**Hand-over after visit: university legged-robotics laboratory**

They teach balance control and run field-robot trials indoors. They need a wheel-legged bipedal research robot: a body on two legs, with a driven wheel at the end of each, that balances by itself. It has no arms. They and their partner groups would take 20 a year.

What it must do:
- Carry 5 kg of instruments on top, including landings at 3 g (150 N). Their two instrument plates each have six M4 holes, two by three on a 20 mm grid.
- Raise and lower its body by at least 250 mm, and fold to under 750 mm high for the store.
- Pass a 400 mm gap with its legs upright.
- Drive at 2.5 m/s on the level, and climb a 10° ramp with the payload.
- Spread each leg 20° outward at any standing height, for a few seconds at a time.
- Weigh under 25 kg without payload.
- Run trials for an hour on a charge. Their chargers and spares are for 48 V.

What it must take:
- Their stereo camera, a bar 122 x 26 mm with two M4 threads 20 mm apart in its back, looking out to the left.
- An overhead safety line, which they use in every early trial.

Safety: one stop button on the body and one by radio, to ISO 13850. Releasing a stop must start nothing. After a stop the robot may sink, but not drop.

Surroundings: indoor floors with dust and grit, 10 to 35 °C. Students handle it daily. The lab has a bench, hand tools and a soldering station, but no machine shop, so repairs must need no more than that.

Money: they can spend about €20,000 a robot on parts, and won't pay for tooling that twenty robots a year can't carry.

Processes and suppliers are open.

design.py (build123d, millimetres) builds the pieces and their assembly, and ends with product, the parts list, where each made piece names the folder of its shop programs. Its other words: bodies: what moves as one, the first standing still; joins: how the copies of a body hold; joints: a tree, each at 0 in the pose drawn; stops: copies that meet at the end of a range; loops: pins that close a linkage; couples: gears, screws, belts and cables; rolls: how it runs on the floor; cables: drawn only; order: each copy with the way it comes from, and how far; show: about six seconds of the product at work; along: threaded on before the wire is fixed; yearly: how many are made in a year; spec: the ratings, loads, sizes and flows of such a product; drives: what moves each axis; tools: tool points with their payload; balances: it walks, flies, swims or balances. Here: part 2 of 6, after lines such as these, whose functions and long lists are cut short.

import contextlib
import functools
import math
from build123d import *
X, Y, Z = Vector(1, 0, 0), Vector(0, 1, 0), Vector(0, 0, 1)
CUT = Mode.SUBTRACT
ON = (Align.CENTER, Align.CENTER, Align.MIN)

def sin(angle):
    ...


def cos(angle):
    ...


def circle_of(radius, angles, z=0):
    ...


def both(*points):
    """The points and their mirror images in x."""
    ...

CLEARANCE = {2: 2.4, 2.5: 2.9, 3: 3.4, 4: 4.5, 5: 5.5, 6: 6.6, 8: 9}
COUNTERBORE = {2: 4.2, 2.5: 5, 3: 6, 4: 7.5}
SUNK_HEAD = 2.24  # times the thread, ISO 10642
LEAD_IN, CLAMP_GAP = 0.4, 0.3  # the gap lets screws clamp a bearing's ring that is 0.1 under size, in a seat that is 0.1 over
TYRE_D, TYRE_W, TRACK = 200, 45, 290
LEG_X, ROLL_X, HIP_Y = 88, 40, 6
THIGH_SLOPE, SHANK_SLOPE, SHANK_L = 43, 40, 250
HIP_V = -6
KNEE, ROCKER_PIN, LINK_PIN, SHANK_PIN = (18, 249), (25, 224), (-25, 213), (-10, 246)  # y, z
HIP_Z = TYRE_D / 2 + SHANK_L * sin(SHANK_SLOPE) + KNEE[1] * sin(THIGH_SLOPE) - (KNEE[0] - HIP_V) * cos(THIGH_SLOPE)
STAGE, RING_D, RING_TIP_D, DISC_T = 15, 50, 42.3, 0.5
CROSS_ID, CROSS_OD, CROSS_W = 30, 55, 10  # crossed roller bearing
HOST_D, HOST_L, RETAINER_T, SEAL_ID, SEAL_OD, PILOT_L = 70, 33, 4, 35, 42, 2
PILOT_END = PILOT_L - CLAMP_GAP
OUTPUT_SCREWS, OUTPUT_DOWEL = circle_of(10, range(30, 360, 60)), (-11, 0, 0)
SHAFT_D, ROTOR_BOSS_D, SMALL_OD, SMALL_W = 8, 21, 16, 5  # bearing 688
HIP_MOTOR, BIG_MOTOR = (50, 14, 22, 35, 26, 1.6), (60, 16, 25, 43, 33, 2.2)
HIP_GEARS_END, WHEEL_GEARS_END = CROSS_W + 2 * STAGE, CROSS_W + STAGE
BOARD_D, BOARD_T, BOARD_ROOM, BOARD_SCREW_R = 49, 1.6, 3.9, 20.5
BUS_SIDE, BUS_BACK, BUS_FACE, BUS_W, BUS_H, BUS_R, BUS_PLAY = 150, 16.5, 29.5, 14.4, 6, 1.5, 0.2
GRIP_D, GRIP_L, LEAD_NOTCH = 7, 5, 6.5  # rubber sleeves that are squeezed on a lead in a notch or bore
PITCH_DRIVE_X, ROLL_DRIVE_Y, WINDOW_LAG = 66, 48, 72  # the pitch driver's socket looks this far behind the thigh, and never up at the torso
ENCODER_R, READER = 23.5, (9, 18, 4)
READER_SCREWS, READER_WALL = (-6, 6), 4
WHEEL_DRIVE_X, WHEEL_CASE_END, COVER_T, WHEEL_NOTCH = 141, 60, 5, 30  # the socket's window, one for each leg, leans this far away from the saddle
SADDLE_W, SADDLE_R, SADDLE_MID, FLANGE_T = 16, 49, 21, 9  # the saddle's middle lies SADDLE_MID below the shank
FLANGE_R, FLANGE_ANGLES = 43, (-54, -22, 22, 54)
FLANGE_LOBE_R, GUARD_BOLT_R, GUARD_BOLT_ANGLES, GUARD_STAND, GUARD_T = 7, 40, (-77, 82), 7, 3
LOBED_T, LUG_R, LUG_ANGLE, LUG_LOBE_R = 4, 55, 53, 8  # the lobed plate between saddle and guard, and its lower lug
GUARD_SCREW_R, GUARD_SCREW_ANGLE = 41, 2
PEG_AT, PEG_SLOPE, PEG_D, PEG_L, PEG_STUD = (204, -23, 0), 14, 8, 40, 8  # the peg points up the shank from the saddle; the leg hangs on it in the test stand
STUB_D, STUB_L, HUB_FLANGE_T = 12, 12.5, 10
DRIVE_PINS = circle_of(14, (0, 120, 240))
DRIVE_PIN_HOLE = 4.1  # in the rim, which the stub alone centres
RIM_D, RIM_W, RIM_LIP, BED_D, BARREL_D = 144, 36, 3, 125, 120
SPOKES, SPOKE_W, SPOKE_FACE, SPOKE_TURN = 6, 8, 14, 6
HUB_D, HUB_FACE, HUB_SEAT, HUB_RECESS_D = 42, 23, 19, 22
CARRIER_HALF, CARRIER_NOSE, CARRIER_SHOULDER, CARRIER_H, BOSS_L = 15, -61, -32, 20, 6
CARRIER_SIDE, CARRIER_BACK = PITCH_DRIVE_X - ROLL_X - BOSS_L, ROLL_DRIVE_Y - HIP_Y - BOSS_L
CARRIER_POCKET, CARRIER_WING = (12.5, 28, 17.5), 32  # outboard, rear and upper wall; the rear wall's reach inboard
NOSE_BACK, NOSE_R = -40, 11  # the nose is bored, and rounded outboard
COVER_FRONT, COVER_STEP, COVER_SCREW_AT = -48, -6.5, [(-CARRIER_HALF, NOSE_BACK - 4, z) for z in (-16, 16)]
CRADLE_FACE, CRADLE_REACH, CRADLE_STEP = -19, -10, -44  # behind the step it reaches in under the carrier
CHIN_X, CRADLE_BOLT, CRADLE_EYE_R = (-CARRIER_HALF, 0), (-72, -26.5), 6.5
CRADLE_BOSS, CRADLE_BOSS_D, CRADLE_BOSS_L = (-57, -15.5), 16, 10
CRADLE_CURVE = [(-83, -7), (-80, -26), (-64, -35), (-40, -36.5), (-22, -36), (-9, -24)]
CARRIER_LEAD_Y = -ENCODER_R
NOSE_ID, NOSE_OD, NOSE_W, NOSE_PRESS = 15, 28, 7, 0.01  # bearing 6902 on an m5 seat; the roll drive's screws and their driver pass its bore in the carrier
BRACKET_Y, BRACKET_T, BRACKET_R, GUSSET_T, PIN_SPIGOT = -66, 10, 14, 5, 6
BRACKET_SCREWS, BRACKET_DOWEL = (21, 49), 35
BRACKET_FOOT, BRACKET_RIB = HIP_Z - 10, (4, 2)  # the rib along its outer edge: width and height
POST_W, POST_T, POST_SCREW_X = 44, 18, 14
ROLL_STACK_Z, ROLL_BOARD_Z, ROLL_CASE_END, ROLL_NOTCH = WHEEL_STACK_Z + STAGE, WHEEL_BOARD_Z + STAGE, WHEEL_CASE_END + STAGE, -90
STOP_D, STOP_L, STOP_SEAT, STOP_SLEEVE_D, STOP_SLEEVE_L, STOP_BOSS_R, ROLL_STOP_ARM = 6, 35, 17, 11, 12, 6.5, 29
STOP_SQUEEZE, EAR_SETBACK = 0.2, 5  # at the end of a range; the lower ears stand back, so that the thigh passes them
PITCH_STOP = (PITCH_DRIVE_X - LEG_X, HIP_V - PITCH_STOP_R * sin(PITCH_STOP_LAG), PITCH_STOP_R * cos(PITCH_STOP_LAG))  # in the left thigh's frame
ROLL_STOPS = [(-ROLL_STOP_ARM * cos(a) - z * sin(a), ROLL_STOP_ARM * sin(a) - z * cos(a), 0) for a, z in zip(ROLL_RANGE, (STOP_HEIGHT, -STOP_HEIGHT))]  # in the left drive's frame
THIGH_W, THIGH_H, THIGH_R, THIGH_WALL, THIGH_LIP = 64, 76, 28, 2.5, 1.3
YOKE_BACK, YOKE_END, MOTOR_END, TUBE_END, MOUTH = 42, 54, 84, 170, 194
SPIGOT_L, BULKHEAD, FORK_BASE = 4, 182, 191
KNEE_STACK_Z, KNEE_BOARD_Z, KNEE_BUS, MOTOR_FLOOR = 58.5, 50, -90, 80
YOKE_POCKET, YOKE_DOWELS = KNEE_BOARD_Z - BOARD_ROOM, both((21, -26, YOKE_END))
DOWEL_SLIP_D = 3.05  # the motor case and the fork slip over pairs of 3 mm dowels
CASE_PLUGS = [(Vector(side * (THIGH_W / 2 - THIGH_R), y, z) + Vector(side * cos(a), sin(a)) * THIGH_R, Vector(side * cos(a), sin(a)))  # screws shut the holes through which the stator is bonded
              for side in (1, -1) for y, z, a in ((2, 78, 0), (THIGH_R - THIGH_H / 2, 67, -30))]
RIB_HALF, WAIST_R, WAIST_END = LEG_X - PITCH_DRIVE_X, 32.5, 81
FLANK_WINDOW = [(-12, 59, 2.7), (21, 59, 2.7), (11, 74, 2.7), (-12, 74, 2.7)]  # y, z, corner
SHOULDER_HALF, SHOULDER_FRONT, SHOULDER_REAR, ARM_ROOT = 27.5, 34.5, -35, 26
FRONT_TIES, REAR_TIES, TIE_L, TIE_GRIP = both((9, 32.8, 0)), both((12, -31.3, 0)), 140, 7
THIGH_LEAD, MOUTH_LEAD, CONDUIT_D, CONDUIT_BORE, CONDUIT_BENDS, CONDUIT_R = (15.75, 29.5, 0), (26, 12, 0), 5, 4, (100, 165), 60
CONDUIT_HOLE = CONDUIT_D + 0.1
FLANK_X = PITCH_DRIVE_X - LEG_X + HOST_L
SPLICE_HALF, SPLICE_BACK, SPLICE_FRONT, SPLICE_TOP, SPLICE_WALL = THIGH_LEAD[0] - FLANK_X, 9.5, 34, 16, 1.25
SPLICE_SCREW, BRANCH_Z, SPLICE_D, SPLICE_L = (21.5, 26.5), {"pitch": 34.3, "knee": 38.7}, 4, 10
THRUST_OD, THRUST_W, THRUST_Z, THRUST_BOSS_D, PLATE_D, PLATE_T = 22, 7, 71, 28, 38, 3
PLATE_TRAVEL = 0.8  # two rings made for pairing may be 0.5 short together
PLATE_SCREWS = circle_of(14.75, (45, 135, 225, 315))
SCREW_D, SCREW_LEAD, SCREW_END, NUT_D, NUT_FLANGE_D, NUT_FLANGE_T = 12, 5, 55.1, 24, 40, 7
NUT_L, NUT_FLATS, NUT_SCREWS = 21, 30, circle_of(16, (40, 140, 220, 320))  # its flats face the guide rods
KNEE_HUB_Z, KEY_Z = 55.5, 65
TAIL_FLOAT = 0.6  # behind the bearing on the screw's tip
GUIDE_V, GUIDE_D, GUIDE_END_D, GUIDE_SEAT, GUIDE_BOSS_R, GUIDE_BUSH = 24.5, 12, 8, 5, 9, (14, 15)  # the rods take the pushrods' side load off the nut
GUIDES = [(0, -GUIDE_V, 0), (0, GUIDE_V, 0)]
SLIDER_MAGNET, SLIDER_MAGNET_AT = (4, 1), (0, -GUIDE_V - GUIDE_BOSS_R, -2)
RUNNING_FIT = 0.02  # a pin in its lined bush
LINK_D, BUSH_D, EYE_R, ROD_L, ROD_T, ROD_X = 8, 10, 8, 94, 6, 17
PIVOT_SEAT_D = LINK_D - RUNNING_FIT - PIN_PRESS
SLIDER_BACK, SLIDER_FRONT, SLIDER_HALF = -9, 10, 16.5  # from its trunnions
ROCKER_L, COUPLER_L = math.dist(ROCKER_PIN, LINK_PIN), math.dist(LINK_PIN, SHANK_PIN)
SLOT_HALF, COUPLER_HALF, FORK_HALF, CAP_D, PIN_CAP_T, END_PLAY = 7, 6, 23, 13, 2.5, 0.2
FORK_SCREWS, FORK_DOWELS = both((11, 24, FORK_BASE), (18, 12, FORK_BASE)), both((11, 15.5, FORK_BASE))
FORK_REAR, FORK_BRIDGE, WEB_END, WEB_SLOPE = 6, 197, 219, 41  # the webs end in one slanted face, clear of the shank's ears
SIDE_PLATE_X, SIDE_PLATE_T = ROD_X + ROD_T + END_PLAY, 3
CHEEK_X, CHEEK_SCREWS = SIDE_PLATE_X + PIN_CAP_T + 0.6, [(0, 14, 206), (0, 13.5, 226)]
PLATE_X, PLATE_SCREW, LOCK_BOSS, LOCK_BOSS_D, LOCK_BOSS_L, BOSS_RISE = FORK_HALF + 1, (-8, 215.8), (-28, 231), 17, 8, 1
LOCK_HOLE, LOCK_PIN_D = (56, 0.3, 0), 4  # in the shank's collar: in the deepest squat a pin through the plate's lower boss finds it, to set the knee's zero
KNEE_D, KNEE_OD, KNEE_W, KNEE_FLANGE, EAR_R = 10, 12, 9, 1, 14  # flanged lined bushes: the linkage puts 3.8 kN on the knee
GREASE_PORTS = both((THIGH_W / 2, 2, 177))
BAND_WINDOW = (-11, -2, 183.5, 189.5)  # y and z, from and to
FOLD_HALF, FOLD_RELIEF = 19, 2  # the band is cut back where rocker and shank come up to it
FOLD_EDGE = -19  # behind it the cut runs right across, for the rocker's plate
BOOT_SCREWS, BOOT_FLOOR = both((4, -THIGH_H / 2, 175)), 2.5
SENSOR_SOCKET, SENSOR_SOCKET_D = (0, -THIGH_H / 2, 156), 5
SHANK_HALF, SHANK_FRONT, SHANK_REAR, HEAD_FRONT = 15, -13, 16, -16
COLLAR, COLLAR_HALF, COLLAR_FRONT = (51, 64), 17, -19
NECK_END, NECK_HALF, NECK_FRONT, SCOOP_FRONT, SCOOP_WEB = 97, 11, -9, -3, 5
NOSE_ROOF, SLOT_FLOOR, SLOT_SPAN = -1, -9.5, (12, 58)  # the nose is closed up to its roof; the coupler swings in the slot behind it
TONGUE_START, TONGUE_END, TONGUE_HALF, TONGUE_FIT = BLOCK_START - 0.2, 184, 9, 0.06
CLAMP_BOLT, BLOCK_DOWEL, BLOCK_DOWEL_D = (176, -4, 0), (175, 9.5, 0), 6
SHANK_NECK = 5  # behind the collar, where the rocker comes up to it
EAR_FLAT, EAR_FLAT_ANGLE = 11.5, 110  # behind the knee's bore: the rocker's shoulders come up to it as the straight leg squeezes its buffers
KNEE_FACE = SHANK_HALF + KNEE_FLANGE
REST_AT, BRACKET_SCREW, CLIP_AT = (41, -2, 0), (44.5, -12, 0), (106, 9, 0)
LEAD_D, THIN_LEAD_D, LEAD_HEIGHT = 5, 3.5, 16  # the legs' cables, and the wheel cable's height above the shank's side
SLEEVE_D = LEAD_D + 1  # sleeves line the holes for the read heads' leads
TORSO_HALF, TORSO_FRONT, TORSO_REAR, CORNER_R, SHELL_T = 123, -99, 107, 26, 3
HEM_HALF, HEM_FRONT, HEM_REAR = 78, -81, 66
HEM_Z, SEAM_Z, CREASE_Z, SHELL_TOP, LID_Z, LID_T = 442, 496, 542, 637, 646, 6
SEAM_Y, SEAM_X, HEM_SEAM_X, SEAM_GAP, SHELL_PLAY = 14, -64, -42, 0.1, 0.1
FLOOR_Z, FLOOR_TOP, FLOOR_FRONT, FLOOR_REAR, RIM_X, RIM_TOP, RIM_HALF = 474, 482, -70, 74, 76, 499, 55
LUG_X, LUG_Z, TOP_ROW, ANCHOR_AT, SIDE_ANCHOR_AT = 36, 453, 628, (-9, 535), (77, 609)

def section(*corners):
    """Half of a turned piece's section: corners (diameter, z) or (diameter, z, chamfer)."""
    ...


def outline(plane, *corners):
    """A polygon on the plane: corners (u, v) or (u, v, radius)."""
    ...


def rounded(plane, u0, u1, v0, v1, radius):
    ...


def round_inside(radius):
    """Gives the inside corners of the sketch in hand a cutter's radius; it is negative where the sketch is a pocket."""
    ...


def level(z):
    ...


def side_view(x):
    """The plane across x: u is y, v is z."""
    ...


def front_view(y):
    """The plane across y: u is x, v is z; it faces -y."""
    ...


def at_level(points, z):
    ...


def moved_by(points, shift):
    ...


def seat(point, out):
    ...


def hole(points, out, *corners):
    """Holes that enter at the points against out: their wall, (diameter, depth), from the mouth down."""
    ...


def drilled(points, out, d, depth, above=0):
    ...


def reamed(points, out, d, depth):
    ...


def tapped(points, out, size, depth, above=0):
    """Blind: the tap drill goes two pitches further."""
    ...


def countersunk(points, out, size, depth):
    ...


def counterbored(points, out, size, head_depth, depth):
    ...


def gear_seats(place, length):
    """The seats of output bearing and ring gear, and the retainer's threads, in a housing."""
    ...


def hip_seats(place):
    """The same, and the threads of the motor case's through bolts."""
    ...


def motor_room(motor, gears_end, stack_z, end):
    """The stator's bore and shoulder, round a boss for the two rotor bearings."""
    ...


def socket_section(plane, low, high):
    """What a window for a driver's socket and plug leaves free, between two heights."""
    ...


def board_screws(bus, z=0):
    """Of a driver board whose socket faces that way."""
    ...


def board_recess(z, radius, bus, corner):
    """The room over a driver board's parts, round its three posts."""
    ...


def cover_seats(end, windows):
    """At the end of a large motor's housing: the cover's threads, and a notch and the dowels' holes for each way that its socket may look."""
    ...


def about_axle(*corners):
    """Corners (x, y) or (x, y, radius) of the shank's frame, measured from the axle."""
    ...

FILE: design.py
def make_lobed_plate():
    """Lies on the saddle, round the drive and the heads of its screws, and carries the guard. In the shank's frame."""
    with BuildPart() as plate:
        with BuildSketch() as shape:
            add(outline(Plane.XY, *about_axle((-18, 43, 6), (-32, 35, 6), (-45, 26, 8), (-50, 0, 10), (-46, -22, 6), (-37, -34.5, 8), (-28, -41, 6), (-23, -62, 8), (-8, -61, 9), (18, -43, 7), (13, -25), (-12, 25))))
            with Locations((SHANK_L, 0)):
                Circle(HOST_D / 2 + 0.5, mode=CUT)
        extrude(amount=LOBED_T)
        drilled(round_axle(FLANGE_R, FLANGE_ANGLES[:-1], LOBED_T), Z, 9.5, LOBED_T)
        with BuildSketch():
            with Locations(Pos(round_axle(FLANGE_R, [FLANGE_ANGLES[-1] + 4])[0]) * Rot(0, 0, SADDLE_MID + FLANGE_ANGLES[-1] + 4 + 90)):
                SlotOverall(16, 10)
        extrude(amount=LOBED_T, mode=CUT)
        drilled(round_axle(GUARD_BOLT_R, GUARD_BOLT_ANGLES, LOBED_T), Z, CLEARANCE[5], LOBED_T)
        drilled(round_axle(GUARD_SCREW_R, [GUARD_SCREW_ANGLE], LOBED_T), Z, 3, LOBED_T)  # tapped through
        drilled(round_axle(LUG_R, [LUG_ANGLE], LOBED_T), Z, CLEARANCE[4], LOBED_T)
    return plate.part


def make_wheel_flange():  # in the drive's frame
    end = -HUB_FLANGE_T - STUB_L
    with BuildPart() as flange:
        revolve(section((0, end), (STUB_D - 0.03, end, LEAD_IN), (STUB_D - 0.03, -HUB_FLANGE_T), (SEAL_ID, -HUB_FLANGE_T, 0.3), (SEAL_ID, 0, LEAD_IN), (CROSS_ID - 0.02, 0), (CROSS_ID - 0.02, PILOT_END, LEAD_IN), (0, PILOT_END)), Axis.Z)
        counterbored(at_level(OUTPUT_SCREWS, -HUB_FLANGE_T), -Z, 4, 4.7, HUB_FLANGE_T + PILOT_L)
        reamed(at_level(DRIVE_PINS, -HUB_FLANGE_T), -Z, 4, 7)
        reamed(at_level([OUTPUT_DOWEL], PILOT_END), Z, 3, 4)
        tapped([(0, 0, end)], -Z, 8, 15.5)
    return flange.part


def make_rim(milled=True):
    """z points outboard from the tyre's middle."""
    half, hub_back = RIM_W / 2, WHEEL_DRIVE_X + HUB_FLANGE_T - TRACK / 2
    with BuildPart() as rim:
        revolve(section((STUB_D, hub_back, LEAD_IN), (HUB_D, hub_back), (HUB_D, 1.5), (HOST_D + 6, 1.5), (HOST_D + 26, -8), (BARREL_D, -8), (BARREL_D, -SPOKE_FACE), (BARREL_D + 8, -half), (RIM_D, -half, 0.5),
                        (RIM_D, RIM_LIP - half), (BED_D, RIM_LIP - half), (BED_D, half - RIM_LIP), (RIM_D, half - RIM_LIP), (RIM_D, half, 0.5), (BARREL_D + 8, half), (BARREL_D, SPOKE_FACE),
                        (HUB_D, SPOKE_FACE), (HUB_D, 17), (HUB_D - 12, HUB_FACE), (HUB_RECESS_D, HUB_FACE), (HUB_RECESS_D, HUB_SEAT), (STUB_D, HUB_SEAT)), Axis.Z)
        if milled:
            with BuildSketch(level(-half)) as windows:
                Circle(BARREL_D / 2)
                Circle(HUB_D / 2 + 1, mode=CUT)
                with PolarLocations(BARREL_D / 4, SPOKES):
                    Rectangle(BARREL_D / 2 + 2, SPOKE_W, mode=CUT)
                fillet(windows.vertices(), 3.5)
            extrude(amount=RIM_W, mode=CUT)
            reamed(at_level(DRIVE_PINS, hub_back), -Z, DRIVE_PIN_HOLE, 7)
    return rim.part


# ================================================================ pelvis
ROLL_FACE = Location(Plane((0, ROLL_DRIVE_Y - HIP_Y, 0), x_dir=X, z_dir=Y))  # the drives' frames on the hip carrier
PITCH_FACE = Location(Plane((PITCH_DRIVE_X - ROLL_X, 0, 0), x_dir=Y, z_dir=X))
ROLL_READER = Location(Plane((-ENCODER_R, CARRIER_BACK - READER[2], 0), x_dir=X, z_dir=Y))
PITCH_READER = Location(Plane((CARRIER_SIDE - READER[2], -ENCODER_R, 0), x_dir=Y, z_dir=X))


def make_left_hip_carrier():
    """x points outboard."""
    side, back, high = CARRIER_POCKET
    with BuildPart() as carrier:
        extrude(outline(front_view(back), (-CARRIER_HALF, -CARRIER_H), (CARRIER_HALF, -CARRIER_H, 5), (CARRIER_HALF, CARRIER_H, 5), (-CARRIER_HALF, CARRIER_H)), back - NOSE_BACK + 2, dir=-Y)
        extrude(outline(front_view(NOSE_BACK), (-CARRIER_HALF, -CARRIER_H), (CARRIER_HALF, -CARRIER_H, NOSE_R), (CARRIER_HALF, CARRIER_H, NOSE_R), (-CARRIER_HALF, CARRIER_H)), NOSE_BACK - CARRIER_NOSE, dir=-Y)
        extrude(outline(level(-CARRIER_H), (0, CARRIER_SHOULDER), (CARRIER_SIDE, CARRIER_SHOULDER), (CARRIER_SIDE, CARRIER_BACK), (-CARRIER_WING, CARRIER_BACK), (-CARRIER_WING, back), (0, back)), 2 * CARRIER_H)
        extrude(outline(side_view(CHIN_X[0]), (-78.5, -CARRIER_H, 6), (-78.5, -33, 6), (-62, -32, 12), (-50, -CARRIER_H, 8.5), (-45, -CARRIER_H), (-55, -17), (CARRIER_NOSE, -CARRIER_H)), CHIN_X[1] - CHIN_X[0], dir=X)
        extrude(rounded(side_view(side), NOSE_BACK, back, -high, high, 4.2), -side - CARRIER_HALF, mode=CUT)
        boss = revolve(section((0, -BOSS_L), (SEAL_ID, -BOSS_L), (SEAL_ID, 0, LEAD_IN), (CROSS_ID - 0.02, 0), (CROSS_ID - 0.02, PILOT_END, LEAD_IN), (0, PILOT_END)), Axis.Z, mode=Mode.PRIVATE)
        for face, reader in ((ROLL_FACE, ROLL_READER), (PITCH_FACE, PITCH_READER)):
            out = Plane(face).z_dir
            add(face * boss)
            drilled([(face * Pos(p)).position for p in at_level(OUTPUT_SCREWS, PILOT_L)], out, CLEARANCE[4], 16)
            reamed([(face * Pos(at_level([OUTPUT_DOWEL], PILOT_END)[0])).position], out, 3, 4)
            extrude(rounded(Plane(reader), -READER[0] / 2 - 0.2, READER[0] / 2 + 0.2, -READER[1] / 2 - 0.2, READER[1] / 2 + 0.2, 2.5), READER[2], mode=CUT)
            drilled([(reader * Pos(0, v)).position for v in READER_SCREWS], out, 2, 4)  # tapped through
            drilled([reader.position], out, SLEEVE_D, 4)
        drilled([(PITCH_FACE * Pos(p)).position for p in at_level(OUTPUT_SCREWS, -9.3)], X, COUNTERBORE[4], 4.2)
        reamed([(0, CARRIER_NOSE, 0)], -Y, NOSE_OD, NOSE_BACK - CARRIER_NOSE)  # the nose bearing floats in it
        tapped(COVER_SCREW_AT, -X, 3, 6)
        tapped([(-CARRIER_HALF, *CRADLE_BOSS)], -X, 4, 7)
        drilled([(CHIN_X[0], *CRADLE_BOLT)], -X, 5, CHIN_X[1] - CHIN_X[0])  # tapped through
    return carrier.part


def make_right_hip_carrier():  # its frame is the left one's, turned over
    return mirrored(make_left_hip_carrier(), Plane.XY)


def make_left_cradle():  # in the hip carrier's frame
    (tip, _), (tail, _), under = CRADLE_CURVE[0], CRADLE_CURVE[-1], -CARRIER_H - 0.2
    with BuildPart() as cradle:
        with BuildSketch(side_view(CRADLE_FACE)):
            add(outline(Plane.XY, (*CRADLE_CURVE[0], 2.5), *[(*corner, radius) for corner, radius in zip(CRADLE_CURVE[1:-1], (18, 24, 60, 12))], (*CRADLE_CURVE[-1], 2), (tail - 1, under, 1), (COVER_FRONT - 1, under),
                        (COVER_FRONT - 1, CRADLE_BOSS[1]), (CRADLE_BOSS[0] - 4, CRADLE_BOSS[1]), (-66, under + 0.5, 3.2), (-75, -16, 8), (tip + 6, CRADLE_CURVE[0][1] + 1, 2.5)))
            with Locations(CRADLE_BOSS):
                Circle(CRADLE_BOSS_D / 2)
            with Locations(CRADLE_BOLT):
                Circle(CRADLE_EYE_R)
            round_inside(3.2)
        extrude(amount=CRADLE_REACH - CRADLE_FACE)
        extrude(rounded(side_view(-CARRIER_HALF), 2 * tip, 0, under, CARRIER_H, 0), CARRIER_HALF, mode=CUT)  # it lies against the carrier's side and chin
        extrude(rounded(side_view(-CARRIER_HALF), 2 * tip, CRADLE_STEP, 2 * under - CARRIER_H, 0, 0), CARRIER_HALF, mode=CUT)
        with Locations(seat((CRADLE_FACE, *CRADLE_BOSS), -X)):
            Cylinder(CRADLE_BOSS_D / 2, CRADLE_BOSS_L, align=ON)
        with BuildSketch(side_view(CRADLE_FACE)):
            with Locations(Pos(-41, -28) * Rot(0, 0, -25)):
                SlotOverall(16, 6.6)
        extrude(amount=CARRIER_HALF, mode=CUT)
        for point, d in (((-24, -28), 9), ((-56, -28), 4), ((-50, -32), 2.5), (CRADLE_BOLT, CLEARANCE[5])):
            drilled([(CRADLE_FACE, *point)], -X, d, CARRIER_HALF)
        drilled([(CRADLE_FACE - CRADLE_BOSS_L, *CRADLE_BOSS)], -X, CLEARANCE[4], 2 * CRADLE_BOSS_L)
    return cradle.part


def make_right_cradle():
    return mirrored(make_left_cradle(), Plane.XY)


def make_left_carrier_cover():  # in the hip carrier's frame
    _, back, high = CARRIER_POCKET
    with BuildPart() as cover:
        extrude(outline(side_view(-CARRIER_HALF), (COVER_FRONT, -CARRIER_H, 3), (back - 0.5, -CARRIER_H, 3), (back - 0.5, CARRIER_H, 3), (CARRIER_NOSE, CARRIER_H, 3), (CARRIER_NOSE, COVER_STEP, 3), (COVER_FRONT, COVER_STEP, 6)), 3, dir=-X)
        extrude(rounded(side_view(-CARRIER_HALF), NOSE_BACK + 0.3, 14, 0.3 - high, high - 0.3, 4), 2)  # locates in the pocket
        extrude(rounded(side_view(-CARRIER_HALF), NOSE_BACK + 2.3, 12, 2.3 - high, high - 2.3, 2), 2, mode=CUT)
        with Locations(seat((-CARRIER_HALF - 3, CARRIER_LEAD_Y + 7, 0), -X)):  # a round rim about the lead's way out
            add(revolve(section((29, 0), (35, 0), (34, 3), (31, 3)), Axis.Z, mode=Mode.PRIVATE))
        hole([(-CARRIER_HALF - 3, CARRIER_LEAD_Y, 0)], -X, (9, 0), (5, 2), (5, 3))
        drilled([(-CARRIER_HALF, back - 8, 0)], X, 5, 3)
        drilled(COVER_SCREW_AT, X, CLEARANCE[3], 3)
    return cover.part


def make_right_carrier_cover():
    return mirrored(make_left_carrier_cover(), Plane.XY)


def make_roll_housing():  # in the drive's frame: -y is up; it has the stops' seats for both sides
    top = HIP_Z - FLOOR_Z
    with BuildPart() as housing:
        Cylinder(HOST_D / 2, ROLL_CASE_END, align=ON)
        with BuildSketch() as post:
            Circle(HOST_D / 2)
            with Locations((0, top)):
                Rectangle(POST_W, -top, align=(Align.CENTER, Align.MIN))
            with Locations(*both(*ROLL_STOPS)):
                Circle(STOP_BOSS_R)
            fillet([v for v in post.vertices() if v.Y > top + 1 and abs(v.Y) > 1 and (abs(math.hypot(v.X, v.Y) - HOST_D / 2) < 0.01 or abs(abs(v.X) - POST_W / 2) < 0.01)], 6.2)
        extrude(amount=POST_T)
        with BuildSketch():
            Rectangle(HOST_D, HOST_D, align=(Align.CENTER, Align.MIN))
            Circle(HOST_D / 2, mode=CUT)
        extrude(amount=EAR_SETBACK, mode=CUT)
        extrude(rounded(Plane.XY, -8, 8, top + 11, -HOST_D / 2 - 2, 6.2), POST_T, mode=CUT)
        gear_seats(Location(), HIP_GEARS_END + DISC_T)
        motor_room(BIG_MOTOR, HIP_GEARS_END, ROLL_STACK_Z, ROLL_CASE_END)
        cover_seats(ROLL_CASE_END, [ROLL_NOTCH])
        drilled(both(*ROLL_STOPS), -Z, STOP_D, STOP_SEAT)  # reamed
        tapped(both((POST_SCREW_X, top, POST_T / 2)), -Y, 5, 10)
        reamed([(0, top, POST_T / 2)], -Y, 4, 7)
    return housing.part


def hem(z, top, low):
    """A size of the torso's tapered part at the height z."""
    return top + (low - top) * (CREASE_Z - z) / (CREASE_Z - HEM_Z)


def on_side(side, y, z):
    """A point on a side of the torso, and the way out there."""
    lean = (TORSO_HALF - HEM_HALF) / (CREASE_Z - HEM_Z) * (z < CREASE_Z)
    return Vector(side * min(hem(z, TORSO_HALF, HEM_HALF), TORSO_HALF), y, z), Vector(side, 0, -lean).normalized()


def on_front(x, z):
    lean = (HEM_FRONT - TORSO_FRONT) / (CREASE_Z - HEM_Z) * (z < CREASE_Z)
    return Vector(x, max(hem(z, TORSO_FRONT, HEM_FRONT), TORSO_FRONT), z), Vector(0, -1, -lean).normalized()


def on_rear(x, z):
    lean = (TORSO_REAR - HEM_REAR) / (CREASE_Z - HEM_Z) * (z < CREASE_Z)
    return Vector(x, min(hem(z, TORSO_REAR, HEM_REAR), TORSO_REAR), z), Vector(0, 1, -lean).normalized()


def pelvis_bracket(window):
    """Drawn on the left."""
    outer, rear = ROLL_X + BRACKET_R, BRACKET_Y + BRACKET_T
    point, out = on_front(LUG_X, LUG_Z)
    with BuildPart() as bracket:
        with BuildSketch(front_view(rear)):
            add(outline(Plane.XY, (15, FLOOR_Z), (15, 466, 6), (5, 458, 4), (5, 444, 4), (ROLL_X - 8, BRACKET_FOOT, 6), (outer, BRACKET_FOOT, 3), (outer, FLOOR_Z)))
            add(window, mode=CUT)
        extrude(amount=BRACKET_T)
        extrude(rounded(front_view(BRACKET_Y), outer - BRACKET_RIB[0], outer, BRACKET_FOOT + 3, HEM_Z + 2, 0), BRACKET_RIB[1])
        extrude(outline(side_view(outer), (rear, 438), (-44, 438, 6), (-10, 464, 6), (-10, FLOOR_Z), (rear, FLOOR_Z)), -GUSSET_T)
        drilled([(outer, -46, 447), (outer, -34, 460)], X, 8, GUSSET_T)
        drilled([(ROLL_X + 7.5, BRACKET_Y, HIP_Z - 1), (ROLL_X + 4.5, BRACKET_Y, HIP_Z - 7)], -Y, 2.5, BRACKET_T)
        with BuildPart():  # the lower shell's lug
            drilled_lug = Plane((LUG_X, BRACKET_Y, LUG_Z + 1), z_dir=-Y)
            with Locations(drilled_lug):
                Cylinder(6, 20, align=ON)
            split(bisect_by=Plane(point - out * (SHELL_T + SHELL_PLAY), z_dir=out), keep=Keep.BOTTOM)
        tapped([point], out, 3, 11)
        reamed([(ROLL_X, rear, HIP_Z)], Y, 8, PIN_SPIGOT + 0.5)
        drilled([(ROLL_X, rear, HIP_Z)], Y, CLEARANCE[4], BRACKET_T)
        tapped([(x, BRACKET_Y + BRACKET_T / 2, FLOOR_Z) for x in BRACKET_SCREWS], Z, 5, 10)
        reamed([(BRACKET_DOWEL, BRACKET_Y + BRACKET_T / 2, FLOOR_Z)], Z, 4, 7)
    return bracket.part


def mirrored(part, about=Plane.YZ):
    with BuildPart() as other:
        add(part)
        mirror(about=about, mode=Mode.REPLACE)
    return other.part


def make_left_pelvis_bracket():
    with BuildSketch() as window:  # a sickle
        add(outline(Plane.XY, (16, 440, 3.2), (26, 425, 6), (46, 423), (48.5, 440)))
        with Locations((44, 424.5)):
            Circle(8.5, mode=CUT)
        round_inside(-3.2)
    return pelvis_bracket(window.sketch)


def make_right_pelvis_bracket():
    with BuildSketch() as window:
        with Locations((30, 432)):
            Circle(7.5)
    return mirrored(pelvis_bracket(window.sketch))


def make_roll_pin():  # z = 0 is the bracket's rear face
    with BuildPart() as pin:
        revolve(section((0, -PIN_SPIGOT), (7.98, -PIN_SPIGOT, LEAD_IN), (7.98, 0), (NOSE_ID + 3, 0), (NOSE_ID + 3, 2.5), (NOSE_ID + NOSE_PRESS, 2.5), (NOSE_ID + NOSE_PRESS, 2.5 + NOSE_W, LEAD_IN), (0, 2.5 + NOSE_W)), Axis.Z)
        tapped([(0, 0, -PIN_SPIGOT)], -Z, 4, 9.5)
    return pin.part


# ================================================================ thigh, in the thigh's frame
YOKE_DRIVE = Location(Plane((PITCH_DRIVE_X - LEG_X, HIP_V, 0), x_dir=(0, -sin(WINDOW_LAG), cos(WINDOW_LAG)), z_dir=X))
SENSOR_NOTCH = 210  # the sensor lead's way out of the driver's pocket; it passes under the hip carrier

FRONT_TIE_Z, REAR_TIE_Z = BULKHEAD + TIE_GRIP - TIE_L, YOKE_END - TIE_GRIP + TIE_L  # under their heads


def oval(z, inset=0):
    return rounded(level(z), inset - THIGH_W / 2, THIGH_W / 2 - inset, inset - THIGH_H / 2, THIGH_H / 2 - inset, THIGH_R - inset)


def waist(z):
    """The thigh's section where its front corners are cut away."""
    with BuildSketch(level(z)) as plan:
        Circle(WAIST_R)
        Rectangle(2 * RIB_HALF, 2 * THIGH_H)
        Rectangle(2 * THIGH_W, THIGH_H, align=(Align.CENTER, Align.MAX))
        fillet([v for v in plan.vertices() if abs(abs(v.X) - RIB_HALF) < 0.01 and 0 < v.Y < THIGH_H / 2], 4.2)
        add(oval(0), mode=Mode.INTERSECT)
    return plan.sketch


def make_left_thigh_yoke():
    inner, web, ring = PITCH_DRIVE_X - LEG_X, HIP_V + HOST_D / 2, HOST_D / 2
    with BuildPart() as yoke:
        with BuildSketch(side_view(inner)):
            with Locations((HIP_V, 0)):
                Circle(ring)
            add(outline(Plane.XY, (HIP_V - ring * cos(20), ring * sin(20)), (web, 0), (web, ARM_ROOT, 20), (SHOULDER_FRONT, YOKE_BACK), (0, YOKE_END), (SHOULDER_REAR, YOKE_BACK), (2.5 - web, YOKE_BACK, 5.5)))
        extrude(amount=HOST_L)
        with BuildSketch(level(ring + 1)):  # the arm runs into the thigh's oval
            Rectangle(2 * THIGH_W, 2 * THIGH_H)
            add(waist(0), mode=CUT)
        extrude(amount=YOKE_END, mode=CUT)
        with BuildPart():  # the tapered shoulder
            extrude(waist(YOKE_BACK), YOKE_END - YOKE_BACK)
            extrude(outline(side_view(0), (SHOULDER_FRONT, YOKE_BACK), (THIGH_H / 2 + 0.5, YOKE_END), (-THIGH_H / 2 - 1.5, YOKE_END), (SHOULDER_REAR, YOKE_BACK)), THIGH_W, both=True, mode=Mode.INTERSECT)
            extrude(outline(front_view(0), (SHOULDER_HALF, YOKE_BACK), (THIGH_W / 2 + 1, YOKE_END), (-THIGH_W / 2 - 1, YOKE_END), (-SHOULDER_HALF, YOKE_BACK)), THIGH_H, both=True, mode=Mode.INTERSECT)
        hip_seats(YOKE_DRIVE)
        reamed([PITCH_STOP], -X, STOP_D, STOP_SEAT)
        with BuildSketch(level(YOKE_END - LEAD_NOTCH)):
            with Locations(Rot(0, 0, SENSOR_NOTCH) * Pos(32, 0)):
                Rectangle(16, LEAD_NOTCH)
        extrude(amount=LEAD_NOTCH, mode=CUT)
        half, low = BUS_W / 2 + BUS_PLAY, KNEE_BOARD_Z - BUS_H  # the knee driver's socket drops into a pocket, and looks out of the thigh's rear
        extrude(rounded(level(low - BUS_PLAY), -half, half, -BUS_FACE - 2, 2 - BUS_BACK, 1.7), YOKE_END, mode=CUT)
        extrude(socket_section(front_view(0.5 - BUS_FACE), low, KNEE_BOARD_Z), THIGH_H / 2, mode=CUT)
        drilled(at_level([THIGH_LEAD], YOKE_END), Z, CONDUIT_HOLE, YOKE_END - YOKE_BACK)
        tapped([(FLANK_X, *SPLICE_SCREW)], X, 3, 8)
        extrude(board_recess(YOKE_POCKET, 27, KNEE_BUS, 2.7), BOARD_ROOM, mode=CUT)  # the knee's driver board
        with BuildSketch(level(KNEE_BOARD_Z)):
            Circle(27)
        extrude(amount=YOKE_END - KNEE_BOARD_Z, mode=CUT)
        tapped(board_screws(KNEE_BUS, KNEE_BOARD_Z), Z, 2, 4)
        reamed(YOKE_DOWELS, Z, 3, 4)
        tapped(at_level(REAR_TIES, YOKE_END), Z, 4, TIE_GRIP + 1)
        hole(at_level(FRONT_TIES, YOKE_BACK), -Z, (COUNTERBORE[4], ARM_ROOT - YOKE_BACK - 4), (COUNTERBORE[4], FRONT_TIE_Z - YOKE_BACK), (CLEARANCE[4], FRONT_TIE_Z - YOKE_BACK), (CLEARANCE[4], YOKE_END - YOKE_BACK))
    return yoke.part


def make_right_thigh_yoke():
    return mirrored(make_left_thigh_yoke())


def make_knee_motor_case():
    top, bore, recess = MOTOR_END + SPIGOT_L, BIG_MOTOR[0] + 0.05, PLATE_T + PLATE_TRAVEL
    with BuildPart() as case:
        extrude(waist(YOKE_END), WAIST_END - YOKE_END)
        extrude(oval(WAIST_END), MOTOR_END - WAIST_END)
        extrude(oval(MOTOR_END, THIGH_LIP + 0.05), SPIGOT_L)
        shoulder = KNEE_STACK_Z + BIG_MOTOR[1]
        revolve(section((0, YOKE_END), (bore + 2 * LEAD_IN, YOKE_END), (bore, YOKE_END + LEAD_IN), (bore, shoulder), (bore - 2.05, shoulder), (bore - 2.05, MOTOR_FLOOR), (THRUST_BOSS_D, MOTOR_FLOOR),
                        (THRUST_BOSS_D, THRUST_Z - 2), (0, THRUST_Z - 2)), Axis.Z, mode=CUT)
        hole([(0, 0, top)], Z, (PLATE_D + 0.4, 0), (PLATE_D + 0.4, recess), (THRUST_OD + 2 * LEAD_IN, recess), (THRUST_OD, recess + LEAD_IN), (THRUST_OD, top - THRUST_Z), (18, top - THRUST_Z), (18, top))
        drilled(at_level(PLATE_SCREWS, top), Z, 3, top - MOTOR_FLOOR + 1.5)  # tapped through, and on into the boss
        reamed(at_level(GUIDES, top), Z, GUIDE_END_D, GUIDE_SEAT)
        reamed(YOKE_DOWELS, -Z, DOWEL_SLIP_D, 5)
        for point, out in CASE_PLUGS:
            drilled([point], out, 3, 8.5)  # tapped through
        drilled(at_level(FRONT_TIES + REAR_TIES, top), Z, CLEARANCE[4], top)
        drilled(at_level(both(THIGH_LEAD), top), Z, CONDUIT_HOLE, top)
        for side in (1, -1):
            extrude(outline(side_view(side * RIB_HALF), *FLANK_WINDOW), THIGH_W, dir=X * side, mode=CUT)
    return case.part


def make_thigh_tube():
    with BuildPart() as tube:
        extrude(oval(MOTOR_END), TUBE_END - MOTOR_END)
        extrude(oval(MOTOR_END, THIGH_WALL), TUBE_END - MOTOR_END, mode=CUT)
        for z in (MOTOR_END, TUBE_END - SPIGOT_L - 0.3):  # rebates for the spigots
            extrude(oval(z, THIGH_LIP), SPIGOT_L + 0.3, mode=CUT)
        drilled([SENSOR_SOCKET], -Y, SENSOR_SOCKET_D + 0.2, THIGH_WALL + 0.5)  # under the boot
    return tube.part


def make_thigh_band():
    with BuildPart() as band:
        extrude(oval(TUBE_END), MOUTH - TUBE_END)
        extrude(oval(TUBE_END, THIGH_LIP + 0.12), -SPIGOT_L)
        extrude(oval(BULKHEAD, THIGH_WALL), TUBE_END - SPIGOT_L - BULKHEAD, mode=CUT)
        extrude(oval(FORK_BASE, 1), MOUTH - FORK_BASE, mode=CUT)
        with BuildSketch(level(BULKHEAD)) as windows:  # for the pushrods
            add(oval(0, THIGH_WALL))
            add(rounded(Plane.XY, -40, 40, -27.5, 6, 0), mode=Mode.INTERSECT)
            Rectangle(2 * ROD_X - 3, THIGH_H, mode=CUT)
            fillet([v for v in windows.vertices() if not -20 < v.Y < 0], 3.2)
        extrude(amount=FORK_BASE - BULKHEAD, mode=CUT)
        counterbored(at_level(REAR_TIES, FORK_BASE), Z, 4, FORK_BASE - REAR_TIE_Z, FORK_BASE - BULKHEAD)
        drilled(at_level(FRONT_TIES, FORK_BASE), Z, 4, FORK_BASE - BULKHEAD)  # tapped through
        for point in GREASE_PORTS:
            drilled([point], X * point[0], 4, THIGH_WALL + 0.5)  # tapped through
        counterbored(at_level(FORK_SCREWS, BULKHEAD), -Z, 4, 4.2, FORK_BASE - BULKHEAD)
        reamed(FORK_DOWELS, Z, 3, 4)
        drilled(at_level(both(MOUTH_LEAD), FORK_BASE), Z, CONDUIT_HOLE, FORK_BASE - BULKHEAD)
        reamed(at_level(GUIDES, BULKHEAD), -Z, GUIDE_END_D, GUIDE_SEAT)
        reamed([(0, 0, BULKHEAD)], -Z, SMALL_OD, SMALL_W + TAIL_FLOAT)
        drilled(BOOT_SCREWS, -Y, 3, THIGH_WALL + 0.2)  # tapped through
        extrude(rounded(level(FORK_BASE - FOLD_RELIEF), -FOLD_HALF, FOLD_HALF, -THIGH_H, -11, 6.2), MOUTH - BULKHEAD, mode=CUT)
        extrude(rounded(level(FORK_BASE - FOLD_RELIEF), -THIGH_W, THIGH_W, -THIGH_H, FOLD_EDGE, 0), MOUTH - BULKHEAD, mode=CUT)
        for side in (1, -1):
            extrude(rounded(side_view(side * THIGH_W / 2), *BAND_WINDOW, 1.7), -side * (THIGH_WALL + 0.5), mode=CUT)
    return band.part


WEB_FACE = Plane((0, FORK_REAR, WEB_END), x_dir=X, z_dir=(0, -sin(WEB_SLOPE), cos(WEB_SLOPE)))


def make_knee_fork(slotted=True, bored=True):
    """One piece, so that both knee bores and both seats of the rocker's pin are reamed in line, in one set-up."""
    face = KNEE_FACE + END_PLAY / 2
    with BuildPart() as fork:
        with BuildSketch(Plane.YZ):  # the webs beside the rocker
            with BuildLine():
                Polyline((31.5, 243), (FORK_REAR + 10, 243), (FORK_REAR, 222), (FORK_REAR, FORK_BASE), (34, FORK_BASE))
                ThreePointArc((34, FORK_BASE), (35.5, 216), (31.5, 243))
            make_face()
        extrude(amount=SHANK_HALF, both=True)
        with BuildSketch(Plane.YZ):  # the arms that carry the knee shaft
            add(outline(Plane.XY, (FORK_REAR, FORK_BASE), (22, FORK_BASE), (20.5, 231, 8), (KNEE[0] + 9.2, KNEE[1] - 2.4), (KNEE[0] - 9.4, KNEE[1] + 1), (FORK_REAR, 222)))
            with Locations(KNEE):
                Circle(9.5)
        extrude(amount=FORK_HALF, both=True)
        if slotted:
            extrude(rounded(WEB_FACE, -face, face, -20, 60, 0), 50, mode=CUT)  # the knee bushes' flanges run against the arms
            extrude(outline(front_view(0), (-SLOT_HALF, FORK_BRIDGE, 5.2), (SLOT_HALF, FORK_BRIDGE, 5.2), (SLOT_HALF, KNEE[1]), (-SLOT_HALF, KNEE[1])), THIGH_H, both=True, mode=CUT)
        if bored:
            reamed([(FORK_HALF, *KNEE)], X, KNEE_D, 2 * FORK_HALF)
            drilled([(SHANK_HALF, *ROCKER_PIN)], X, PIVOT_SEAT_D, 2 * SHANK_HALF)  # reamed
            tapped(FORK_SCREWS, -Z, 4, 8.5)
            reamed(FORK_DOWELS, -Z, DOWEL_SLIP_D, 6)
            for side in (1, -1):
                tapped([(side * FORK_HALF, y, z) for _, y, z in CHEEK_SCREWS], X * side, 3, 4.5)
    return fork.part


def make_right_knee_cheek():
    """Stands on the fork's inboard arm, short of the knee shaft's cap, and lets the link pin pass under it. In the thigh's frame."""
    top, face = MOUTH + 0.5, CHEEK_X + SIDE_PLATE_T
    with BuildPart() as cheek:
        extrude(outline(side_view(CHEEK_X), (22, top, 1), (21, 236, 3), (7, 236, 2), (1, 215, 3), (-12, 215, 3), (-18, 218, 4), (-31, 217.5, 5), (-31, 205, 6), (-22, top, 4)), SIDE_PLATE_T, dir=X)
        extrude(outline(side_view(FORK_HALF), (21.5, top + 0.5, 1), (20.5, 235.5, 3), (8, 235.5, 2), (FORK_REAR + 0.5, 222), (FORK_REAR + 0.5, top + 0.5, 1)), CHEEK_X - FORK_HALF, dir=X)
        countersunk([(face, y, z) for _, y, z in CHEEK_SCREWS], X, 3, face - FORK_HALF)
        drilled([(face, *LINK_PIN)], X, 4, SIDE_PLATE_T)  # a key reaches the link pin's screw through it
    return cheek.part


def make_left_knee_cheek():
    return mirrored(make_right_knee_cheek())


def make_left_rocker_plate():
    """The rocker's outer cheek, beyond the outboard pushrod. In the thigh's frame."""
    face = PLATE_X + SIDE_PLATE_T
    with BuildPart() as plate:
        with BuildSketch(side_view(PLATE_X)):
            add(outline(Plane.XY, (LINK_PIN[0], LINK_PIN[1] - 7), (-16, 203, 4), (4, 200, 2), (4, 217, 2), (-2, 218, 2), (-3, 224, 3), (-19, 236, 4), (LOCK_BOSS[0], LOCK_BOSS[1] + 5), (-22, 222)))
            with Locations(LINK_PIN):
                Circle(EYE_R)
            with Locations(LOCK_BOSS):
                Circle(LOCK_BOSS_D / 2)
            round_inside(2.2)
        extrude(amount=SIDE_PLATE_T)
        for point, d, start, end in ((LINK_PIN, CAP_D, SIDE_PLATE_X, face + BOSS_RISE), (LOCK_BOSS, LOCK_BOSS_D - 2, face + BOSS_RISE - LOCK_BOSS_L, face + BOSS_RISE), (PLATE_SCREW, 6.4, ROD_X - 0.5, PLATE_X)):
            with Locations(seat((start, *point), X)):
                Cylinder(d / 2, end - start, align=ON)
        countersunk([(face + BOSS_RISE, *LINK_PIN)], X, 3, face + BOSS_RISE - SIDE_PLATE_X)
        countersunk([(face, *PLATE_SCREW)], X, 3, face - ROD_X + 0.5)
        hole([(face + BOSS_RISE, *LOCK_BOSS)], X, (SUNK_HEAD * 5, 0), (5, (SUNK_HEAD - 1) * 5 / 2), (5, LOCK_BOSS_L))  # tapped through; a screw shuts it
    return plate.part


def make_right_rocker_plate():
    return mirrored(make_left_rocker_plate())


def make_splice_box():
    """In the thigh's frame, about its own middle. The loom is spliced in it and potted through the side that lies on the yoke; that takes the pull of all four leads."""
    inner, trunk_y = SPLICE_HALF - SPLICE_WALL, THIGH_LEAD[1]
    with BuildPart() as box:
        extrude(outline(Plane.YZ, (SPLICE_FRONT, SPLICE_TOP, 2), (SPLICE_FRONT, YOKE_BACK), (SPLICE_BACK, YOKE_BACK), (SPLICE_BACK, 30.5, 2), (24.5, SPLICE_TOP, 2)), SPLICE_HALF, both=True)
        front, back, top = SPLICE_FRONT - SPLICE_WALL, SPLICE_BACK + 3, SPLICE_TOP + 5
        extrude(outline(Plane.YZ, (front, top), (front, YOKE_BACK), (back, YOKE_BACK), (back, 32), (25.5, 32, 3), (25.5, top)), inner, both=True, mode=CUT)
        drilled([(0, trunk_y, SPLICE_TOP)], -Z, LEAD_D + 0.2, top - SPLICE_TOP)
        drilled([(0, SPLICE_BACK, z) for z in BRANCH_Z.values()], -Y, THIN_LEAD_D + 0.1, back - SPLICE_BACK)
        drilled([(SPLICE_HALF, *SPLICE_SCREW)], X, CLEARANCE[3], 2 * SPLICE_HALF)
    return box.part


def make_knee_rotor_hub(keyway=True):  # keyed on the ball screw, and clamped against its bearings by the lock nut
    seat_d, rotor = BIG_MOTOR[4] - 0.04, KNEE_STACK_Z - 2
    with BuildPart() as hub:
        revolve(section((SHAFT_D, THRUST_Z, 0.3), (12, THRUST_Z), (12, THRUST_Z - 3), (seat_d, THRUST_Z - 3, LEAD_IN), (seat_d, rotor), (BIG_MOTOR[4] + 2, rotor), (BIG_MOTOR[4] + 2, KNEE_HUB_Z),
                        (22, KNEE_HUB_Z), (22, KNEE_HUB_Z + 4), (SHAFT_D, KNEE_HUB_Z + 4)), Axis.Z)
        if keyway:
            extrude(rounded(level(KNEE_HUB_Z), 0, SHAFT_D / 2 + 1, -1, 1, 0), THRUST_Z - KNEE_HUB_Z, mode=CUT)
    return hub.part


def make_thrust_plate():  # clamps the angular contact bearings
    with BuildPart() as plate:
        revolve(section((18, 0), (PLATE_D, 0, 0.3), (PLATE_D, PLATE_T), (18, PLATE_T)), Axis.Z)
        countersunk(at_level(PLATE_SCREWS, PLATE_T), Z, 3, PLATE_T)
    return plate.part


def make_guide_rod():  # ground h6 as sold; z = 0 is the motor case's face
    play, end_d = 0.1, GUIDE_END_D - 0.01
    length, journal = BULKHEAD - MOTOR_END - SPIGOT_L - play, GUIDE_SEAT - 0.4
    with BuildPart() as rod:
        revolve(section((0, -journal), (end_d, -journal, LEAD_IN), (end_d, play), (GUIDE_D, play, 0.6), (GUIDE_D, length, 0.6), (end_d, length), (end_d, length + journal, LEAD_IN), (0, length + journal)), Axis.Z)
    return rod.part


def make_slider():  # z = 0 at its trunnions
    end = ROD_X + ROD_T + END_PLAY
    with BuildPart() as slider:
        with BuildSketch(level(SLIDER_BACK)):
            across, along = GUIDE_BOSS_R * cos(29), GUIDE_V + GUIDE_BOSS_R * sin(29)
            right = [(SLIDER_HALF, -13, 6), (across, -along), (across, along), (SLIDER_HALF, 13, 6)]
            add(outline(Plane.XY, right[1], right[0], right[3], right[2], *[(-c[0], *c[1:]) for c in (right[2], right[3], right[0], right[1])]))
            with Locations(*GUIDES):
                Circle(GUIDE_BOSS_R)
        extrude(amount=SLIDER_FRONT - SLIDER_BACK)
        trunnion = revolve(section((0, 0), (LINK_D - 0.03, 0), (LINK_D - 0.03, end, LEAD_IN), (0, end)), Axis.Z, mode=Mode.PRIVATE)
        with Locations(seat((0, 0, 0), X), seat((0, 0, 0), -X)):
            add(trunnion)
        for side in (1, -1):
            tapped([(side * end, 0, 0)], X * side, 3, 6.5)
        reamed([(0, 0, SLIDER_BACK)], -Z, NUT_D, SLIDER_FRONT - SLIDER_BACK)
        reamed(at_level(GUIDES, SLIDER_BACK), -Z, GUIDE_BUSH[0], SLIDER_FRONT - SLIDER_BACK)
        tapped(at_level(NUT_SCREWS, SLIDER_BACK), -Z, 4, 8.5)
        drilled([SLIDER_MAGNET_AT], -Y, SLIDER_MAGNET[0] + 0.05, SLIDER_MAGNET[1])  # the position sensor's magnet
    return slider.part


def link(length, half, waist):
    """A link along x with a bushed eye at each end, about z = 0."""
    with BuildPart() as bar:
        with BuildSketch() as shape:
            with Locations((0, 0), (length, 0)):
                Circle(EYE_R)
            with Locations((length / 2, 0)):
                Rectangle(length, waist)
            fillet([v for v in shape.vertices() if abs(abs(v.Y) - waist / 2) < 0.01], 6)
        extrude(amount=half, both=True)
        reamed([(0, 0, half), (length, 0, half)], Z, BUSH_D, 2 * half)
    return bar.part


def make_pushrod():
    return link(ROD_L, ROD_T / 2, 10)


def make_coupler():
    return link(COUPLER_L, COUPLER_HALF, 9)


def make_rocker():
    """Hangs between the cheeks at x = 0; its fork holds the link pin."""
    half, fork = SLOT_HALF - END_PLAY, ROD_X - 0.5
    with BuildPart() as rocker:
        with BuildSketch() as shape:
            with Locations((0, 0), (ROCKER_L, 0)):
                Circle(EYE_R)
            add(rounded(Plane.XY, 0, ROCKER_L, -2.5, EYE_R, 0))  # hollowed on the coupler's side
            fillet([v for v in shape.vertices() if abs(v.Y + 2.5) < 0.01], 4)
        extrude(amount=fork, both=True)
        neck, gap, crotch = ROCKER_L - 20, COUPLER_HALF + END_PLAY, ROCKER_L - 15
        extrude(outline(Plane.XZ, (-10, -half), (neck, -half, 3.1), (neck, -fork), (70, -fork), (70, -gap), (crotch, -gap, 2.5), (crotch, gap, 2.5), (70, gap), (70, fork), (neck, fork), (neck, half, 3.1), (-10, half)),
                10, both=True, mode=Mode.INTERSECT)
        reamed([(0, 0, half)], Z, BUSH_D, 2 * half)
        reamed([(ROCKER_L, 0, fork)], Z, LINK_D, 2 * fork)
        screw_at = link_at(HERE, ROCKER_PIN, LINK_PIN).inverse() * Pos(0, *PLATE_SCREW)
        for side in (1, -1):  # for the outer plate
            tapped(at_level([tuple(screw_at.position)], side * fork), Z * side, 3, 7)
    return rocker.part


def capped_pin(d, half):
    with BuildPart() as pin:
        revolve(section((0, -half), (d, -half, LEAD_IN), (d, half, LEAD_IN), (0, half)), Axis.Z)
        for side in (1, -1):
            tapped([(0, 0, side * half)], Z * side, 3, 6.5)
    return pin.part


def make_link_pin():  # induction-hardened between its threads
    return capped_pin(LINK_D - RUNNING_FIT, ROD_X + ROD_T + END_PLAY)


def make_knee_shaft():
    return capped_pin(KNEE_D - RUNNING_FIT, FORK_HALF)


def make_pin_cap():
    with BuildPart() as cap:
        revolve(section((0, 0), (CAP_D, 0), (CAP_D, PIN_CAP_T, 0.8), (0, PIN_CAP_T)), Axis.Z)
        countersunk([(0, 0, PIN_CAP_T)], Z, 3, PIN_CAP_T)
    return cap.part


def make_pivot_pin():  # of rocker and coupler: hardened, ground and pressed in at both ends
    d = LINK_D - RUNNING_FIT
    with BuildPart() as pin:
        revolve(section((0, -SHANK_HALF), (d, -SHANK_HALF, LEAD_IN), (d, SHANK_HALF, LEAD_IN), (0, SHANK_HALF)), Axis.Z)
    return pin.part


BOOT_TIP, BOOT_ROOT = Vector(-15, -61, 129), Vector(SENSOR_SOCKET) - Y * 3.5
BOOT_WAY = (BOOT_TIP - BOOT_ROOT).normalized()
BOOT_LEAN = -25  # it wraps the band's inboard corner
# Its sections: z, middle x and y, width and depth. The tongue lies on the band, and steps up to the body
BOOT_TONGUE = [(186, -10, -31, 32, 18), (179, -11, -31, 42, 21), (170, -12, -31, 47, 23)]
BOOT_BODY = [(171, -12, -34, 48, 29), (158, -12.5, -41.5, 41, 32), (143, -14, -51, 29, 26), (BOOT_TIP.Z, BOOT_TIP.X, BOOT_TIP.Y, 15, 14)]
BOOT_FLAT = (-49, 40, 20)  # on the step's edge, clear of the shank when the buffers give: the y where it begins, its slope from the step's face, and its reach


def make_left_sensor_boot():
    """Lies under the thigh, over the plug of the slider's sensor, and holds its cable; its snout leans inboard."""
    with BuildPart() as boot:
        for rows in (BOOT_TONGUE, BOOT_BODY):
            for z, x, y, wide, deep in rows:
                with BuildSketch(level(z)):
                    with Locations((x, y)):
                        RectangleRounded(wide, deep, deep / 3, rotation=BOOT_LEAN)
            loft()
        (y, slope, reach), step_z = BOOT_FLAT, BOOT_BODY[0][0]
        extrude(outline(side_view(0), (y, step_z), (y - reach * cos(slope), step_z), (y - reach * cos(slope), step_z - reach * sin(slope))), THIGH_W, both=True, mode=CUT)
        extrude(oval(100), 100, mode=CUT)
        extrude(oval(100, -0.4), TUBE_END + 1 - 100, mode=CUT)  # it bears on the band alone
        drilled([SENSOR_SOCKET], Y, SENSOR_SOCKET_D + 2, 7, above=2)
        drilled([BOOT_TIP], BOOT_WAY, LEAD_D + 0.2, (BOOT_TIP - BOOT_ROOT).length, above=8)
        x, y, z = BOOT_SCREWS[0]
        extrude(rounded(front_view(y - BOOT_FLOOR), -x - 4, THIGH_W / 2, z - 4, z + 4, 3.5), 15, mode=CUT)  # the screws' heads lie in a channel that is open outboard
        drilled(moved_by(BOOT_SCREWS, (0, -BOOT_FLOOR, 0)), -Y, CLEARANCE[3], BOOT_FLOOR + 0.5)
    return boot.part


def make_right_sensor_boot():
    return mirrored(make_left_sensor_boot())


# ================================================================ shank, in the shank's frame
def round_axle(radius, angles, z=0):
    """Points round the wheel's axle, by their angle from the saddle's middle."""
    return moved_by(circle_of(radius, [180 + SADDLE_MID + a for a in angles], z), (SHANK_L, 0, 0))


SHANK_TURN = 180 - THIGH_SLOPE - SHANK_SLOPE
COUPLER_AT = ((SHANK_PIN[1] - KNEE[1]) * cos(SHANK_TURN) - (SHANK_PIN[0] - KNEE[0]) * sin(SHANK_TURN), -(SHANK_PIN[1] - KNEE[1]) * sin(SHANK_TURN) - (SHANK_PIN[0] - KNEE[0]) * cos(SHANK_TURN))
PEG_WAY = Vector(-cos(PEG_SLOPE), -sin(PEG_SLOPE))


def make_shank():
    """A closed nose and head, a collar, a scooped neck, and a pierced beam that ends in a tongue."""
    (start, end), rear = COLLAR, SHANK_NECK
    with BuildPart() as shank:
        with BuildSketch():
            Circle(EAR_R)
            add(outline(Plane.XY, (-1, 0.04 - EAR_R), (42, HEAD_FRONT), (start, HEAD_FRONT, 2.2), (start, COLLAR_FRONT, 0.6), (end, COLLAR_FRONT, 2), (end, NECK_FRONT, 4), (NECK_END - 5, NECK_FRONT, 4), (NECK_END, SHANK_FRONT, 2),
                        (TONGUE_START, SHANK_FRONT), (TONGUE_START, SHANK_REAR), (NECK_END + 5, SHANK_REAR, 4), (NECK_END - 5, rear + 4, 8), (71, rear, 20), (54, rear, 12), (44, 9, 12), (1.5, EAR_R - 0.08)))
            with PolarLocations(EAR_FLAT, 1, EAR_FLAT_ANGLE):
                Rectangle(EAR_R, 2 * EAR_R, align=(Align.MIN, Align.CENTER), mode=CUT)
        extrude(amount=SHANK_HALF, both=True)
        extrude(outline(Plane.XY, (start, COLLAR_FRONT, 0.6), (end, COLLAR_FRONT, 2), (end, rear - 1, 2), (start, rear - 1, 2)), COLLAR_HALF, both=True)
        extrude(rounded(Plane.XY, TONGUE_START, TONGUE_END, SHANK_FRONT, SHANK_REAR, 0), TONGUE_HALF, both=True)
        for side in (1, -1):
            face = level(side * SHANK_HALF)
            extrude(rounded(level(side * NECK_HALF), end, NECK_END, -30, 30, 0), side * 10, mode=CUT)
            extrude(outline(level(side * SCOOP_WEB / 2), (end + 3, 30), (end + 3, SCOOP_FRONT, 4.2), (NECK_END - 4, SCOOP_FRONT, 4.2), (NECK_END - 4, 30)), side * 20, dir=Z, mode=CUT)
            extrude(rounded(face, 110, 141, -7, 3, 3.2), -side * 12, mode=CUT)
            extrude(rounded(face, 136, 156, 7, 13, 2.7), -side * 8, mode=CUT)
            extrude(rounded(face, 114, 124, 7, 13, 2.7), -side * 8, mode=CUT)
            tapped(at_level([BRACKET_SCREW], side * SHANK_HALF), Z * side, 4, 7.5)
            drilled(at_level([LOCK_HOLE], side * COLLAR_HALF), Z * side, LOCK_PIN_D + 0.2, 7)
            hole([(0, 0, side * SHANK_HALF)], Z * side, (KNEE_OD + 2 * KNEE_FLANGE, 0), (KNEE_OD, KNEE_FLANGE), (KNEE_OD, SHANK_HALF))
            reamed([(*COUPLER_AT, side * SHANK_HALF)], Z * side, PIVOT_SEAT_D, SHANK_HALF)
        extrude(rounded(front_view(NOSE_ROOF), -30, SLOT_SPAN[1], -SLOT_HALF, SLOT_HALF, 5.5), -30, mode=CUT)  # for the rocker
        extrude(rounded(front_view(SLOT_FLOOR), *SLOT_SPAN, -SLOT_HALF, SLOT_HALF, 5.5), -30, mode=CUT)  # for the coupler
        extrude(rounded(Plane.XZ, 18, 33, -4, 4, 3.5), 30, mode=CUT)  # window in the front
        drilled([(9, NOSE_ROOF, 0)], Y, 3.5, 20)
        drilled(at_level([REST_AT, CLIP_AT], SHANK_HALF), Z, 4, 2 * SHANK_HALF)  # tapped through
        drilled([(103, -5, SHANK_HALF), (151, -5, SHANK_HALF)], Z, 7, 2 * SHANK_HALF)
        drilled(at_level([CLAMP_BOLT], TONGUE_HALF), Z, CLEARANCE[6], 2 * TONGUE_HALF)
        reamed(at_level([BLOCK_DOWEL], TONGUE_HALF), Z, BLOCK_DOWEL_D + 0.05, 2 * TONGUE_HALF)
    return shank.part
